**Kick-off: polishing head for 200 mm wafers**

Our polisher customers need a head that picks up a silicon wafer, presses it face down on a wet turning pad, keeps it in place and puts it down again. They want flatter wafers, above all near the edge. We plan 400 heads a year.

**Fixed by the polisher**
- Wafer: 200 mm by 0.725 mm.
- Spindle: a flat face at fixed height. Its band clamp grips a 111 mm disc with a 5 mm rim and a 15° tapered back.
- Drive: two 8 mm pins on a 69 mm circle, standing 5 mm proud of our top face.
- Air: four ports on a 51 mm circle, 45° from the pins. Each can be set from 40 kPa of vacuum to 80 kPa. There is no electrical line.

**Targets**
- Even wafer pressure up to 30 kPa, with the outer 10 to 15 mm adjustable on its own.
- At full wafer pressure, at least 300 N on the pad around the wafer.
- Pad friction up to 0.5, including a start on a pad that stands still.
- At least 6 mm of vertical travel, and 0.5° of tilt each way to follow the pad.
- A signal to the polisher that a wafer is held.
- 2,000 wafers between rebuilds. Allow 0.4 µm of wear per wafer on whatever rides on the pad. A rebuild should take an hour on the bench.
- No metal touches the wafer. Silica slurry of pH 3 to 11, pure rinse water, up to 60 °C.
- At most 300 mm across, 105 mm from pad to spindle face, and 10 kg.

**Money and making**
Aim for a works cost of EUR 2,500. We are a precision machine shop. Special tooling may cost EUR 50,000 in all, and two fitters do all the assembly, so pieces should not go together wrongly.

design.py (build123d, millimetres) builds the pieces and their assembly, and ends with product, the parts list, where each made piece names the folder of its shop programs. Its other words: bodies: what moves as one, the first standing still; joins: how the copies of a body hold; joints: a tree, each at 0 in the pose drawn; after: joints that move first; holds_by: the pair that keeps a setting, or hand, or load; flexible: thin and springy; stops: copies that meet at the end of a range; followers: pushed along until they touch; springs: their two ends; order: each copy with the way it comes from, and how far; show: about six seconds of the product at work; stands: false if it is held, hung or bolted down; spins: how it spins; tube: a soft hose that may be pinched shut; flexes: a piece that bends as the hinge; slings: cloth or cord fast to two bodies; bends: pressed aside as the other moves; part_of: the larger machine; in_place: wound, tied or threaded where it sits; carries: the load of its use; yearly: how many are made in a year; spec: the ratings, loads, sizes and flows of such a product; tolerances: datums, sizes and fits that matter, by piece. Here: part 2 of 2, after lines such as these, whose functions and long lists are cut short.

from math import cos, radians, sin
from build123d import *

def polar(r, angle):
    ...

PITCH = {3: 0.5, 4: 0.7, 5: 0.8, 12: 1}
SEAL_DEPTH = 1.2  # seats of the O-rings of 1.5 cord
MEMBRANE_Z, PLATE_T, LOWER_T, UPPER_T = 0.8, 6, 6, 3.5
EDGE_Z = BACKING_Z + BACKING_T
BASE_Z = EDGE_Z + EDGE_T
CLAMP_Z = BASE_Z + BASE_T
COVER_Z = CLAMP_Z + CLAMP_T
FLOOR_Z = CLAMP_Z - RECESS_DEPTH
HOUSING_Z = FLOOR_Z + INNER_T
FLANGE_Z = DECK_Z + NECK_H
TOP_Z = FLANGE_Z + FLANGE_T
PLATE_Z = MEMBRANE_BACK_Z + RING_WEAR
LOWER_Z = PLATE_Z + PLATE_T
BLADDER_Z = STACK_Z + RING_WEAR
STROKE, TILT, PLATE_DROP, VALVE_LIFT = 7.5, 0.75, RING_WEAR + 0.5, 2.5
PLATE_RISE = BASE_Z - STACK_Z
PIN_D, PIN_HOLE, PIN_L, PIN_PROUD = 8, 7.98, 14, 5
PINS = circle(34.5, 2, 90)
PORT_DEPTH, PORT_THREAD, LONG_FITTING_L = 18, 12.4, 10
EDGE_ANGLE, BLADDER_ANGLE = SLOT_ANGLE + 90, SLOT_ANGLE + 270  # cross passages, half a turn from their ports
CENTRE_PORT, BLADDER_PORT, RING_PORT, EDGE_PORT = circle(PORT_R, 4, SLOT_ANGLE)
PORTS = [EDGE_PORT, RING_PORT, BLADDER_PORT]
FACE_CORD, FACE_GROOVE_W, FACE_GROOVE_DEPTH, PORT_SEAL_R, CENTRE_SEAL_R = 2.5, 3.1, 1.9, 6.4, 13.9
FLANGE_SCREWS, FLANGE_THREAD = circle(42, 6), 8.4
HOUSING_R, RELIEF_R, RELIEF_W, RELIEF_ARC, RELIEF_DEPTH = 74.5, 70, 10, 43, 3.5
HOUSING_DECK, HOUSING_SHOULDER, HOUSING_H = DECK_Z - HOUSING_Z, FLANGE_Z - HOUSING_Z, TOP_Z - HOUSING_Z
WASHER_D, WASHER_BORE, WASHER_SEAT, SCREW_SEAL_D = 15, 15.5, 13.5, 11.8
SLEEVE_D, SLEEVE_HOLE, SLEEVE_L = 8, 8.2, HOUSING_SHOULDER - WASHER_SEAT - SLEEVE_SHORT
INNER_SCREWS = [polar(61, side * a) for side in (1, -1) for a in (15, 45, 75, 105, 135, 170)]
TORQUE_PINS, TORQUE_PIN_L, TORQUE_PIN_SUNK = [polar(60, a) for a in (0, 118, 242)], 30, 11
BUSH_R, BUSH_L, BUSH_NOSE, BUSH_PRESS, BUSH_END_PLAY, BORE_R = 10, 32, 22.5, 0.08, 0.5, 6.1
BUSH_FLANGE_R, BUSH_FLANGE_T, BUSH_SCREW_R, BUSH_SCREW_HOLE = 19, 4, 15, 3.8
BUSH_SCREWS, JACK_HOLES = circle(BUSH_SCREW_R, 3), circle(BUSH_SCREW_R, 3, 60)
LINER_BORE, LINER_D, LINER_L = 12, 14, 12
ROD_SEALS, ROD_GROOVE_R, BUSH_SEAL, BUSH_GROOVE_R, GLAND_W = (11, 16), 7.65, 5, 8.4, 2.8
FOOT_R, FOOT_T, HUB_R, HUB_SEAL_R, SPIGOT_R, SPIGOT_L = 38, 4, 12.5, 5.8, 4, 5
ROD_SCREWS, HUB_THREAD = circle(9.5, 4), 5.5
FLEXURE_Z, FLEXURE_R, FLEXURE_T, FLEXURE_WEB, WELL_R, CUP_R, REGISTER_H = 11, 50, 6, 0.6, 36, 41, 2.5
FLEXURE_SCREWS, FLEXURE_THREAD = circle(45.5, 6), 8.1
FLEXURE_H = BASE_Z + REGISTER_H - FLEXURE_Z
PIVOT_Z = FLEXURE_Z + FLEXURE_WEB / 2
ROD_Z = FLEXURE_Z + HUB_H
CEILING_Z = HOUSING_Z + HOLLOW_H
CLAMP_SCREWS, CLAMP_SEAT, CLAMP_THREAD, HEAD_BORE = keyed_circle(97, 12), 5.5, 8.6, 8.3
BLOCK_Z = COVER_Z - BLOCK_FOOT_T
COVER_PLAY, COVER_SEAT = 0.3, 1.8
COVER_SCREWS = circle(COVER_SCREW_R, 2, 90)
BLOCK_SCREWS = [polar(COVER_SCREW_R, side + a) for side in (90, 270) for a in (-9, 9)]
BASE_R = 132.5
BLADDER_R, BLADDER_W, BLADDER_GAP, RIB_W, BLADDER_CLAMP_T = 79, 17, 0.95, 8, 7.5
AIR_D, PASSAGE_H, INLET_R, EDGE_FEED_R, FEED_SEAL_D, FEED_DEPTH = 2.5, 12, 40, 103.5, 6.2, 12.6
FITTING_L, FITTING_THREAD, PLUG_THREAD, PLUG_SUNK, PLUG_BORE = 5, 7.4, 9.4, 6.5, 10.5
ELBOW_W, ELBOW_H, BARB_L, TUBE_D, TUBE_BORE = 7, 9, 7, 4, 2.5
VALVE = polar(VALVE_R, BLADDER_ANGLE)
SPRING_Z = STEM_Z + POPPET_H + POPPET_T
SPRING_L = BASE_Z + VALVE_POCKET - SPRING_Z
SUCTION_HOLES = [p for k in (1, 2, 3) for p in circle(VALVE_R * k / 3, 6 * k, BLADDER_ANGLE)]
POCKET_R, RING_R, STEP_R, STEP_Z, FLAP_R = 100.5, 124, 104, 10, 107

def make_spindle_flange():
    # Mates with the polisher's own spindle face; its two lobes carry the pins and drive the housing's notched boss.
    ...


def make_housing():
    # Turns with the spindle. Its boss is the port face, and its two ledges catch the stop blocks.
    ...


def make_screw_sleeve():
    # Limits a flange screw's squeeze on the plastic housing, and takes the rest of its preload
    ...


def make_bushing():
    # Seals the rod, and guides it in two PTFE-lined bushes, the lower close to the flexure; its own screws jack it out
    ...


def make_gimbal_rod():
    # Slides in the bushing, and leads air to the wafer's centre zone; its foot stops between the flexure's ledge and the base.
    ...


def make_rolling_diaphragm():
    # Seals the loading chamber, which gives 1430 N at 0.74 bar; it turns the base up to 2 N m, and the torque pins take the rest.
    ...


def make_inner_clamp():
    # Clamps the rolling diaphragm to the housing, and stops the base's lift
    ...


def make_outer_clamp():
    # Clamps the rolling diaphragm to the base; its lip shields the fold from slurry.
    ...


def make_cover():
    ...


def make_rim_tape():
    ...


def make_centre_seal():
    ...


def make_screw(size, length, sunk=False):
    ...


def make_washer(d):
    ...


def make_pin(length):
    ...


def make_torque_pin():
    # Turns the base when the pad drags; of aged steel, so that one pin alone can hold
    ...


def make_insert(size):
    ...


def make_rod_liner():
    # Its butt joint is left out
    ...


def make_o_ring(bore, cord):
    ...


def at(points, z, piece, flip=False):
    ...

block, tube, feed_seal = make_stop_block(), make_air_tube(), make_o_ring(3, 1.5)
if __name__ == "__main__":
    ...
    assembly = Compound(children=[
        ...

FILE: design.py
        *at(FLEXURE_SCREWS, FLEXURE_Z + FLEXURE_H - FLEXURE_T, make_screw(4, 12), flip=True),  # Flexure screw
        Pos(Z=ROD_Z - SEAL_DEPTH / 2) * make_o_ring(8, 1.5),  # Hub seal-1
        Pos(Z=ROD_Z) * make_gimbal_rod(),  # Gimbal rod-1
        *at(ROD_SCREWS, ROD_Z + FOOT_T, make_screw(3, 8)),  # Rod screw
        *at(TORQUE_PINS, FLOOR_Z - TORQUE_PIN_SUNK, make_torque_pin()),  # Torque pin
        Pos(Z=CLAMP_Z) * make_rolling_diaphragm(),  # Rolling diaphragm-1
        Pos(Z=CLAMP_Z) * make_outer_clamp(),  # Outer clamp-1
        *at(CLAMP_SCREWS, CLAMP_Z + CLAMP_SEAT, make_screw(4, 12)),  # Outer screw
        *[Rot(Z=a) * Pos(Z=BLOCK_Z) * block for a in (0, 180)],  # Stop block
        *at(BLOCK_SCREWS, COVER_Z, make_screw(4, 12, sunk=True)),  # Block screw
        Pos(Z=COVER_Z) * make_cover(),  # Cover-1
        *at(COVER_SCREWS, COVER_Z + COVER_SEAT, make_screw(4, 6)),  # Cover screw
        Pos(Z=COVER_Z) * make_rim_tape(),  # Rim tape-1
        Pos(Z=HOUSING_Z) * make_housing(),  # Housing-1
        *at(INNER_SCREWS, HOUSING_Z, make_insert(4), flip=True),  # Clamp insert
        *at(BUSH_SCREWS, CEILING_Z, make_insert(3), flip=True),  # Bushing insert
        Pos(Z=HOUSING_Z) * Rot(X=180) * make_inner_clamp(),  # Inner clamp-1
        *at(INNER_SCREWS, FLOOR_Z, make_screw(4, 12, sunk=True), flip=True),  # Inner screw
        Pos(Z=CEILING_Z) * make_bushing(),  # Bushing-1
        Pos(Z=CEILING_Z + BUSH_SEAL) * make_o_ring(16.5, 2),  # Bushing seal-1
        *at(BUSH_SCREWS, CEILING_Z - BUSH_FLANGE_T, make_screw(3, 10), flip=True),  # Bushing screw
        *[Pos(Z=CEILING_Z + z) * make_rod_liner() for z in (-BUSH_NOSE, BUSH_L - LINER_L)],  # Rod liner
        *[Pos(Z=CEILING_Z + z) * make_o_ring(11.5, 2) for z in ROD_SEALS],  # Rod seal
        Pos(Z=FLANGE_Z) * make_spindle_flange(),  # Spindle flange-1
        *at(PINS, TOP_Z + PIN_PROUD - PIN_L, make_pin(PIN_L)),  # Drive pin
        *at(FLANGE_SCREWS, HOUSING_Z + WASHER_SEAT, make_screw_sleeve()),  # Screw sleeve
        *at(FLANGE_SCREWS, FLANGE_Z - SEAL_DEPTH / 2, make_o_ring(SLEEVE_D, 1.5)),  # Screw seal
        *at(FLANGE_SCREWS, HOUSING_Z + WASHER_SEAT, make_washer(WASHER_D), flip=True),  # Washer
        *at(FLANGE_SCREWS, HOUSING_Z + WASHER_SEAT - 1, make_screw(5, 25), flip=True),  # Flange screw
        *at(PORTS, TOP_Z - FACE_GROOVE_DEPTH + FACE_CORD / 2, make_o_ring(9.5, FACE_CORD)),  # Port seal
        Pos(Z=TOP_Z - FACE_GROOVE_DEPTH + FACE_CORD / 2) * make_centre_seal(),  # Centre seal-1
    ])


def copies(name, n):
    return [f"{name}-{k + 1}" for k in range(n)]


def put(side, *names):
    return {"put": list(names), "from": side, "travel": 90}


def fitting(name, length, grams):
    return {"bought": name, "material": STAINLESS, "finish": "stainless steel", "grams": grams,
            "threads": [{"male": True, "d": 5, "pitch": PITCH[5], "from": [0, 0, 0], "to": [0, 0, -length]}]}


def air(port, bar, room):
    return {"of": "air", "bar": bar, "in": [*port, TOP_Z - 1.5], "out": room, "bore": 1.5}


RING_BAR, WAFER_BAR, BLADDER_BAR = 0.74, 0.34, 0.45
ABOVE, BELOW = [0, 0, 1], [0, 0, -1]
STAINLESS, ALUMINIUM, EPDM = "stainless steel 316L", "aluminium 6061-T6", "rubber EPDM"
AGED = "stainless steel 17-4PH"  # bar bought aged to H1025, yield 1000 MPa
RED, UNDYED = "#b01820 anodised aluminium", "#c8c8cc anodised aluminium"  # the red pieces get 0.02 mm of clear parylene on top
MADE = {
    "Spindle flange": (STAINLESS, "stainless steel"), "Housing": ("PET", "white plastic"), "Bushing": (STAINLESS, "stainless steel"),
    "Gimbal rod": (AGED, "stainless steel"), "Flexure": (AGED, "stainless steel"), "Torque pin": (AGED, "stainless steel"),
    "Base": (ALUMINIUM, RED), "Rolling diaphragm": ("silicone", "black rubber"), "Inner clamp": (ALUMINIUM, UNDYED),
    "Outer clamp": (ALUMINIUM, RED), "Stop block": (STAINLESS, "stainless steel"), "Cover": ("PVC", "#9698a2 plastic"),
    "Bladder": (EPDM, "black rubber"), "Bladder clamp": (ALUMINIUM, UNDYED), "Valve seat": (STAINLESS, "stainless steel"),
    "Valve stem": (AGED, "stainless steel"), "Valve spring": ("stainless steel 304", "stainless steel"), "Support plate": (ALUMINIUM, UNDYED),
    "Lower clamp": (ALUMINIUM, UNDYED), "Upper clamp": (ALUMINIUM, UNDYED), "Plate diaphragm": (EPDM, "black rubber"),
    "Wafer membrane": (EPDM, "black rubber"), "Edge ring": (ALUMINIUM, UNDYED), "Backing ring": (STAINLESS, "stainless steel"),
    "Wear ring": ("PEEK", "#c4b59a plastic"), "Screw sleeve": (STAINLESS, "stainless steel"),
}
SCREWS = {"Ring screw": "ISO4762 M5x25", "Flange screw": "ISO4762 M5x25", "Outer screw": "ISO4762 M4x12", "Flexure screw": "ISO4762 M4x12",
          "Cover screw": "ISO4762 M4x6", "Bladder screw": "ISO10642 M3x10", "Rod screw": "ISO4762 M3x8", "Inner screw": "ISO10642 M4x12",
          "Block screw": "ISO10642 M4x12", "Plate screw": "ISO10642 M3x14", "Bushing screw": "ISO4762 M3x10", "Plug": "ISO4762 M5x8",
          "Edge screw": "ISO10642 M3x10"}
FASTENERS = {**{name: f"{size} with locking patch" for name, size in SCREWS.items()}, "Drive pin": "ISO2338 8x14",
             "Clamp insert": "INSERT M4x8", "Bushing insert": "INSERT M3x6"}
O_RINGS = {"Port seal": "9.5x2.5", "Rod seal": "11.5x2", "Bushing seal": "16.5x2", "Screw seal": "8x1.5", "Flexure seal": "79x2",
           "Feed seal": "3x1.5", "Hub seal": "8x1.5", "Seat seal": "11.5x1.5", "Stem seal": "3.5x2", "Ring seal": "245x2"}

product = {
    "name": "CMP polishing head, 200 mm, four air circuits",
    "yearly": 400,
    "part_of": "chemical mechanical polisher",
    "pieces": {
        **{name: {"folder": name.lower().replace(" ", "_"), "material": material, "finish": finish} for name, (material, finish) in MADE.items()},
        **{name: {"bought": size, "material": "stainless steel 316", "finish": "stainless steel"} for name, size in FASTENERS.items()},
        **{name: {"bought": f"ORING {size}", "material": EPDM, "finish": "black rubber"} for name, size in O_RINGS.items()},
        "Centre seal": {"bought": "O-ring 33 x 2.5 EPDM, laid in its teardrop groove", "material": EPDM, "finish": "black rubber", "grams": 0.7},
        "Base elbow": fitting("swivel barb elbow M5 with seal, for 4 x 2.5 tube", FITTING_L, 3),
        "Housing elbow": fitting("swivel barb elbow M5 with seal, long thread, for 4 x 2.5 tube", LONG_FITTING_L, 4),
        "Washer": {"bought": "large washer ISO7093 M5, 15 x 1", "material": "stainless steel 316", "finish": "stainless steel", "grams": 1.2},
        "Rod liner": {"bought": "wrapped composite bush 12 x 14 x 12", "material": "mild steel strip with sintered bronze and PTFE lining",
                      "finish": "tin-plated steel", "grams": 3.7},
        "Plug washer": {"bought": "NYLON M5", "material": "PA6", "finish": "white plastic"},
        "Air tube": {"bought": "polyurethane tube 4 x 2.5", "material": "rubber PU", "finish": "blue plastic", "tube": TUBE_D, "grams": 1.2},
        "Rim tape": {"bought": "vinyl clean-room tape, 38 wide", "material": "PVC", "finish": "#e0c818 plastic", "flexible": True, "grams": 7},
    },
    "tolerances": {  # the two lengths that set the housing's squeeze
        "Screw sleeve": {"datums": [[SLEEVE_D / 2 - 0.5, 0, 0]], "features": [{"at": [SLEEVE_D / 2 - 0.5, 0, SLEEVE_L], "place": 0.05}]},
        "Housing": {"datums": [[*PINS[0], HOUSING_SHOULDER], [HOUSING_R, 0, HOUSING_DECK / 2]],
                    "features": [{"at": [x + WASHER_D / 2 - 1, y, WASHER_SEAT], "place": 0.05} for x, y in FLANGE_SCREWS]},
    },
    "bodies": {
        "carrier": ["Base-1"],
        "rod": ["Gimbal rod-1"],  # its four screws, the hub seal and the flexure's hub tilt with it
        "housing": ["Housing-1", "Inner clamp-1", "Bushing-1", "Bushing seal-1", "Spindle flange-1", "Centre seal-1", *copies("Housing elbow", 2),
                    *copies("Inner screw", 12), *copies("Rod seal", 2), *copies("Drive pin", 2), *copies("Screw seal", 6), *copies("Washer", 6),
                    *copies("Flange screw", 6), *copies("Port seal", 3), *copies("Bushing screw", 3), *copies("Screw sleeve", 6),
                    *copies("Rod liner", 2), *copies("Clamp insert", 12), *copies("Bushing insert", 3)],
        "plate": ["Support plate-1", "Lower clamp-1", "Upper clamp-1", "Wafer membrane-1", *copies("Plate screw", 12)],
        "poppet": ["Valve stem-1", "Stem seal-1"],
    },
    "joins": [["Wear ring-1", "Backing ring-1", "glue"], ["Rim tape-1", "Cover-1", "glue"], ["Bushing-1", "Housing-1", "press"],
              *[[pin, "Spindle flange-1", "press"] for pin in copies("Drive pin", 2)], *[[pin, "Base-1", "press"] for pin in copies("Torque pin", 3)],
              *[[liner, "Bushing-1", "press"] for liner in copies("Rod liner", 2)],
              *[[insert, "Housing-1", "press"] for insert in (*copies("Clamp insert", 12), *copies("Bushing insert", 3))],  # knurled, and pressed in hot
              *[[seal, "Housing-1", "press"] for seal in ("Centre seal-1", *copies("Port seal", 3))]],  # stretched 2 to 4% round the groove's inner wall
    "joints": [
        {"name": "tilt", "type": "hinge", "on": "carrier", "moves": "rod", "at": [0, 0, PIVOT_Z], "axis": [1, 0, 0],
         "range": [-TILT, TILT], "flexes": "Flexure-1", "after": {"stroke": STROKE / 2}},  # it tilts alike about any level axis
        {"name": "stroke", "type": "slide", "on": "rod", "moves": "housing", "at": [0, 0, CEILING_Z], "axis": ABOVE, "range": [0, STROKE]},
        {"name": "float", "type": "slide", "on": "carrier", "moves": "plate", "at": [0, 0, PLATE_Z], "axis": ABOVE,
         "range": [-PLATE_DROP, PLATE_RISE], "holds_by": "load"},  # it hangs on rubber with no guide, and can also tip
        {"name": "valve", "type": "slide", "on": "carrier", "moves": "poppet", "at": [*VALVE, BASE_Z], "axis": ABOVE, "range": [0, VALVE_LIFT]},
    ],
    "stops": [*[{"joint": "tilt", "at": end, "between": ["Gimbal rod-1", "Base-1"]} for end in (-TILT, TILT)],
              {"joint": "stroke", "at": 0, "between": ["Inner clamp-1", "Base-1"]},
              {"joint": "stroke", "at": STROKE, "between": ["Housing-1", "Stop block-1"]},
              {"joint": "float", "at": -PLATE_DROP, "between": ["Lower clamp-1", "Edge ring-1"]},
              {"joint": "float", "at": PLATE_RISE, "between": ["Upper clamp-1", "Base-1"]},
              {"joint": "valve", "at": 0, "between": ["Stem seal-1", "Valve seat-1"]},
              {"joint": "valve", "at": VALVE_LIFT, "between": ["Valve stem-1", "Base-1"]}],
    "slings": [["Rolling diaphragm-1", "carrier", "housing"], ["Plate diaphragm-1", "carrier", "plate"], ["Wafer membrane-1", "carrier", "plate"],
               *[[name, "carrier", "housing"] for name in copies("Air tube", 2)]],  # rubber and tube that flex; the stops end the travel
    # Vacuum first draws membrane and wafer up to the plate's lip, which adds 1 mm to the lift that the float gives the valve
    "followers": [{"joint": "valve", "between": ["Valve stem-1", "Wafer membrane-1"], "toward": -1}],  # only a wafer behind the membrane lifts it
    "bends": [["Bladder-1", "Upper clamp-1"]],
    "springs": [{"copy": "Valve spring-1", "from": ["poppet", [*VALVE, SPRING_Z]], "to": ["carrier", [*VALVE, SPRING_Z + SPRING_L]]}],
    "spins": {"axis": ABOVE, "at": [0, 0, 0]},  # the polisher's spindle turns it by the two pins
    "stands": False,  # it hangs on the spindle by the polisher's band clamp
    "carries": [{"on": ["Spindle flange-1"], "newtons": 1450}],
    "order": [  # rubber pieces are stretched or folded into place, not moved straight
        {"put": ["Base-1"]},
        *[put([*polar(1, a), 0], f"{name}-{k}") for k, a in ((1, EDGE_ANGLE), (2, BLADDER_ANGLE)) for name in ("Plug washer", "Plug")],
        put(ABOVE, *copies("Torque pin", 3)), put(ABOVE, *copies("Base elbow", 2)), put(BELOW, "Feed seal-2", "Flexure seal-1", "Valve spring-1"),
        {"group": "poppet", "steps": [{"put": ["Valve stem-1"]}, put(BELOW, "Stem seal-1")]},
        {"group": "seat", "steps": [{"put": ["Valve seat-1"]}, put(ABOVE, "Seat seal-1")]},
        put(BELOW, "@poppet"), put(BELOW, "@seat"),
        {"group": "bladder", "steps": [{"put": ["Bladder clamp-1"]}, put(BELOW, "Bladder-1"), put(ABOVE, "Feed seal-1")]},
        put(BELOW, "@bladder"), put(ABOVE, *copies("Bladder screw", 12)),
        {"group": "gimbal", "steps": [{"put": ["Flexure-1"]}, put(ABOVE, "Hub seal-1"), put(ABOVE, "Gimbal rod-1"), put(ABOVE, *copies("Rod screw", 4))]},
        put(BELOW, "@gimbal"), put(BELOW, *copies("Flexure screw", 6)),
        {"group": "housing", "steps": [
            {"put": ["Housing-1"]}, put(BELOW, *copies("Clamp insert", 12), *copies("Bushing insert", 3)),
            {"group": "bushing", "steps": [{"put": ["Bushing-1"]}, put(BELOW, "Rod seal-1"), put(ABOVE, "Rod seal-2", "Bushing seal-1"),
                                           put(BELOW, "Rod liner-1"), put(ABOVE, "Rod liner-2")]},
            put(BELOW, "@bushing"), put(BELOW, *copies("Bushing screw", 3)),  # pressed in over guide studs, which line its holes up
            put(ABOVE, *copies("Screw sleeve", 6)), put(ABOVE, *copies("Screw seal", 6)),
            {"group": "flange", "steps": [{"put": ["Spindle flange-1"]}, put(ABOVE, *copies("Drive pin", 2))]},
            put(ABOVE, "@flange"), put(BELOW, *copies("Washer", 6)), put(BELOW, *copies("Flange screw", 6)), put(BELOW, *copies("Housing elbow", 2)),
            put(BELOW, "Rolling diaphragm-1"), put(BELOW, "Inner clamp-1"), put(BELOW, *copies("Inner screw", 12))]},
        put(ABOVE, "@housing"), {"put": copies("Air tube", 2), "in_place": "threaded"},  # pushed on their barbs before the housing is lowered
        put(ABOVE, "Outer clamp-1"), put(ABOVE, *copies("Outer screw", 12)),
        {"group": "plate", "steps": [
            {"put": ["Support plate-1"]}, put(BELOW, "Wafer membrane-1"), put(ABOVE, "Edge ring-1"), put(ABOVE, "Lower clamp-1"),
            put(ABOVE, "Plate diaphragm-1"), put(ABOVE, "Upper clamp-1"), put(ABOVE, *copies("Plate screw", 12))]},
        put(BELOW, "@plate"), put(BELOW, *copies("Edge screw", 3)),
        {"group": "retaining ring", "steps": [{"put": ["Backing ring-1"]}, put(BELOW, "Wear ring-1"), put(ABOVE, "Ring seal-1")]},
        put(BELOW, "@retaining ring"), put(ABOVE, *copies("Ring screw", 12)),
        put(ABOVE, *copies("Stop block", 2)), put(ABOVE, *copies("Block screw", 4)),
        put(ABOVE, "Cover-1"), put(ABOVE, *copies("Cover screw", 2)), {"put": ["Rim tape-1"], "in_place": "wound"},
        put(ABOVE, "Centre seal-1", *copies("Port seal", 3)),
    ],
    "show": [{"move": {"float": PLATE_RISE}, "seconds": 0.7}, {"move": {"stroke": STROKE - 1, "float": 0}, "seconds": 1},
             {"move": {"spin": 1080}, "seconds": 3.5}, {"move": {"stroke": 0}, "seconds": 1}],
    "spec": {
        "wafer": 200, "rpm": 120, "bar": RING_BAR, "range_c": [20, 60], "size": [2 * BASE_R, 2 * BASE_R, TOP_Z + PIN_PROUD], "grams": 8535,
        "mates": [["Wafer membrane-1", "wafer pocket 200", [0, 0, MEMBRANE_Z], BELOW],
                  ["Spindle flange-1", "polisher spindle face", [0, 0, TOP_Z], ABOVE]],  # the tool maker's own face, to no public standard
        "wetted": ["Wear ring-1", "Wafer membrane-1", "Backing ring-1", "Base-1", "Outer clamp-1", "Rolling diaphragm-1", "Housing-1", "Cover-1",
                   "Ring seal-1", "Spindle flange-1", "Rim tape-1", *[c for name in ("Stop block", "Cover screw", "Plug", "Plug washer") for c in copies(name, 2)]],
        "meets": ["silica slurry", "deionised water"],
        "loads": [{"in": "Base-1", "bar": RING_BAR}, {"joint": "stroke", "newtons": 1500},  # the chamber's force and the carrier's weight
                  {"on": "Torque pin-1", "newtons": 335, "way": [0, 1, 0], "at": [*TORQUE_PINS[0], HOUSING_Z + STROKE + 3.8]},  # a third of 60 N m, on a still pad
                  {"on": "Wear ring-1", "newtons": 750, "way": [1, 0, 0], "at": [POCKET_R, 0, 0]}],  # the pad's drag at a friction of 0.5
        "flows": [air(RING_PORT, RING_BAR, [*polar(BLADDER_R, 15), CLAMP_Z + 5]),
                  air((0, 0), WAFER_BAR, [*SUCTION_HOLES[0], LOWER_Z + 3]),  # it enters at the far end of the slot, which the spindle covers
                  air(EDGE_PORT, WAFER_BAR, [EDGE_FEED_R - 2, 0, EDGE_Z - 2]),
                  air(BLADDER_PORT, BLADDER_BAR, [BLADDER_R, 0, BLADDER_Z + 2]),
                  {**air(BLADDER_PORT, BLADDER_BAR, [0, 0, TOP_Z - 1.5]), "bore": 0.2, "open": {"float": PLATE_RISE}, "shut": {"float": 0}}],  # the gap round the stem
    },
}
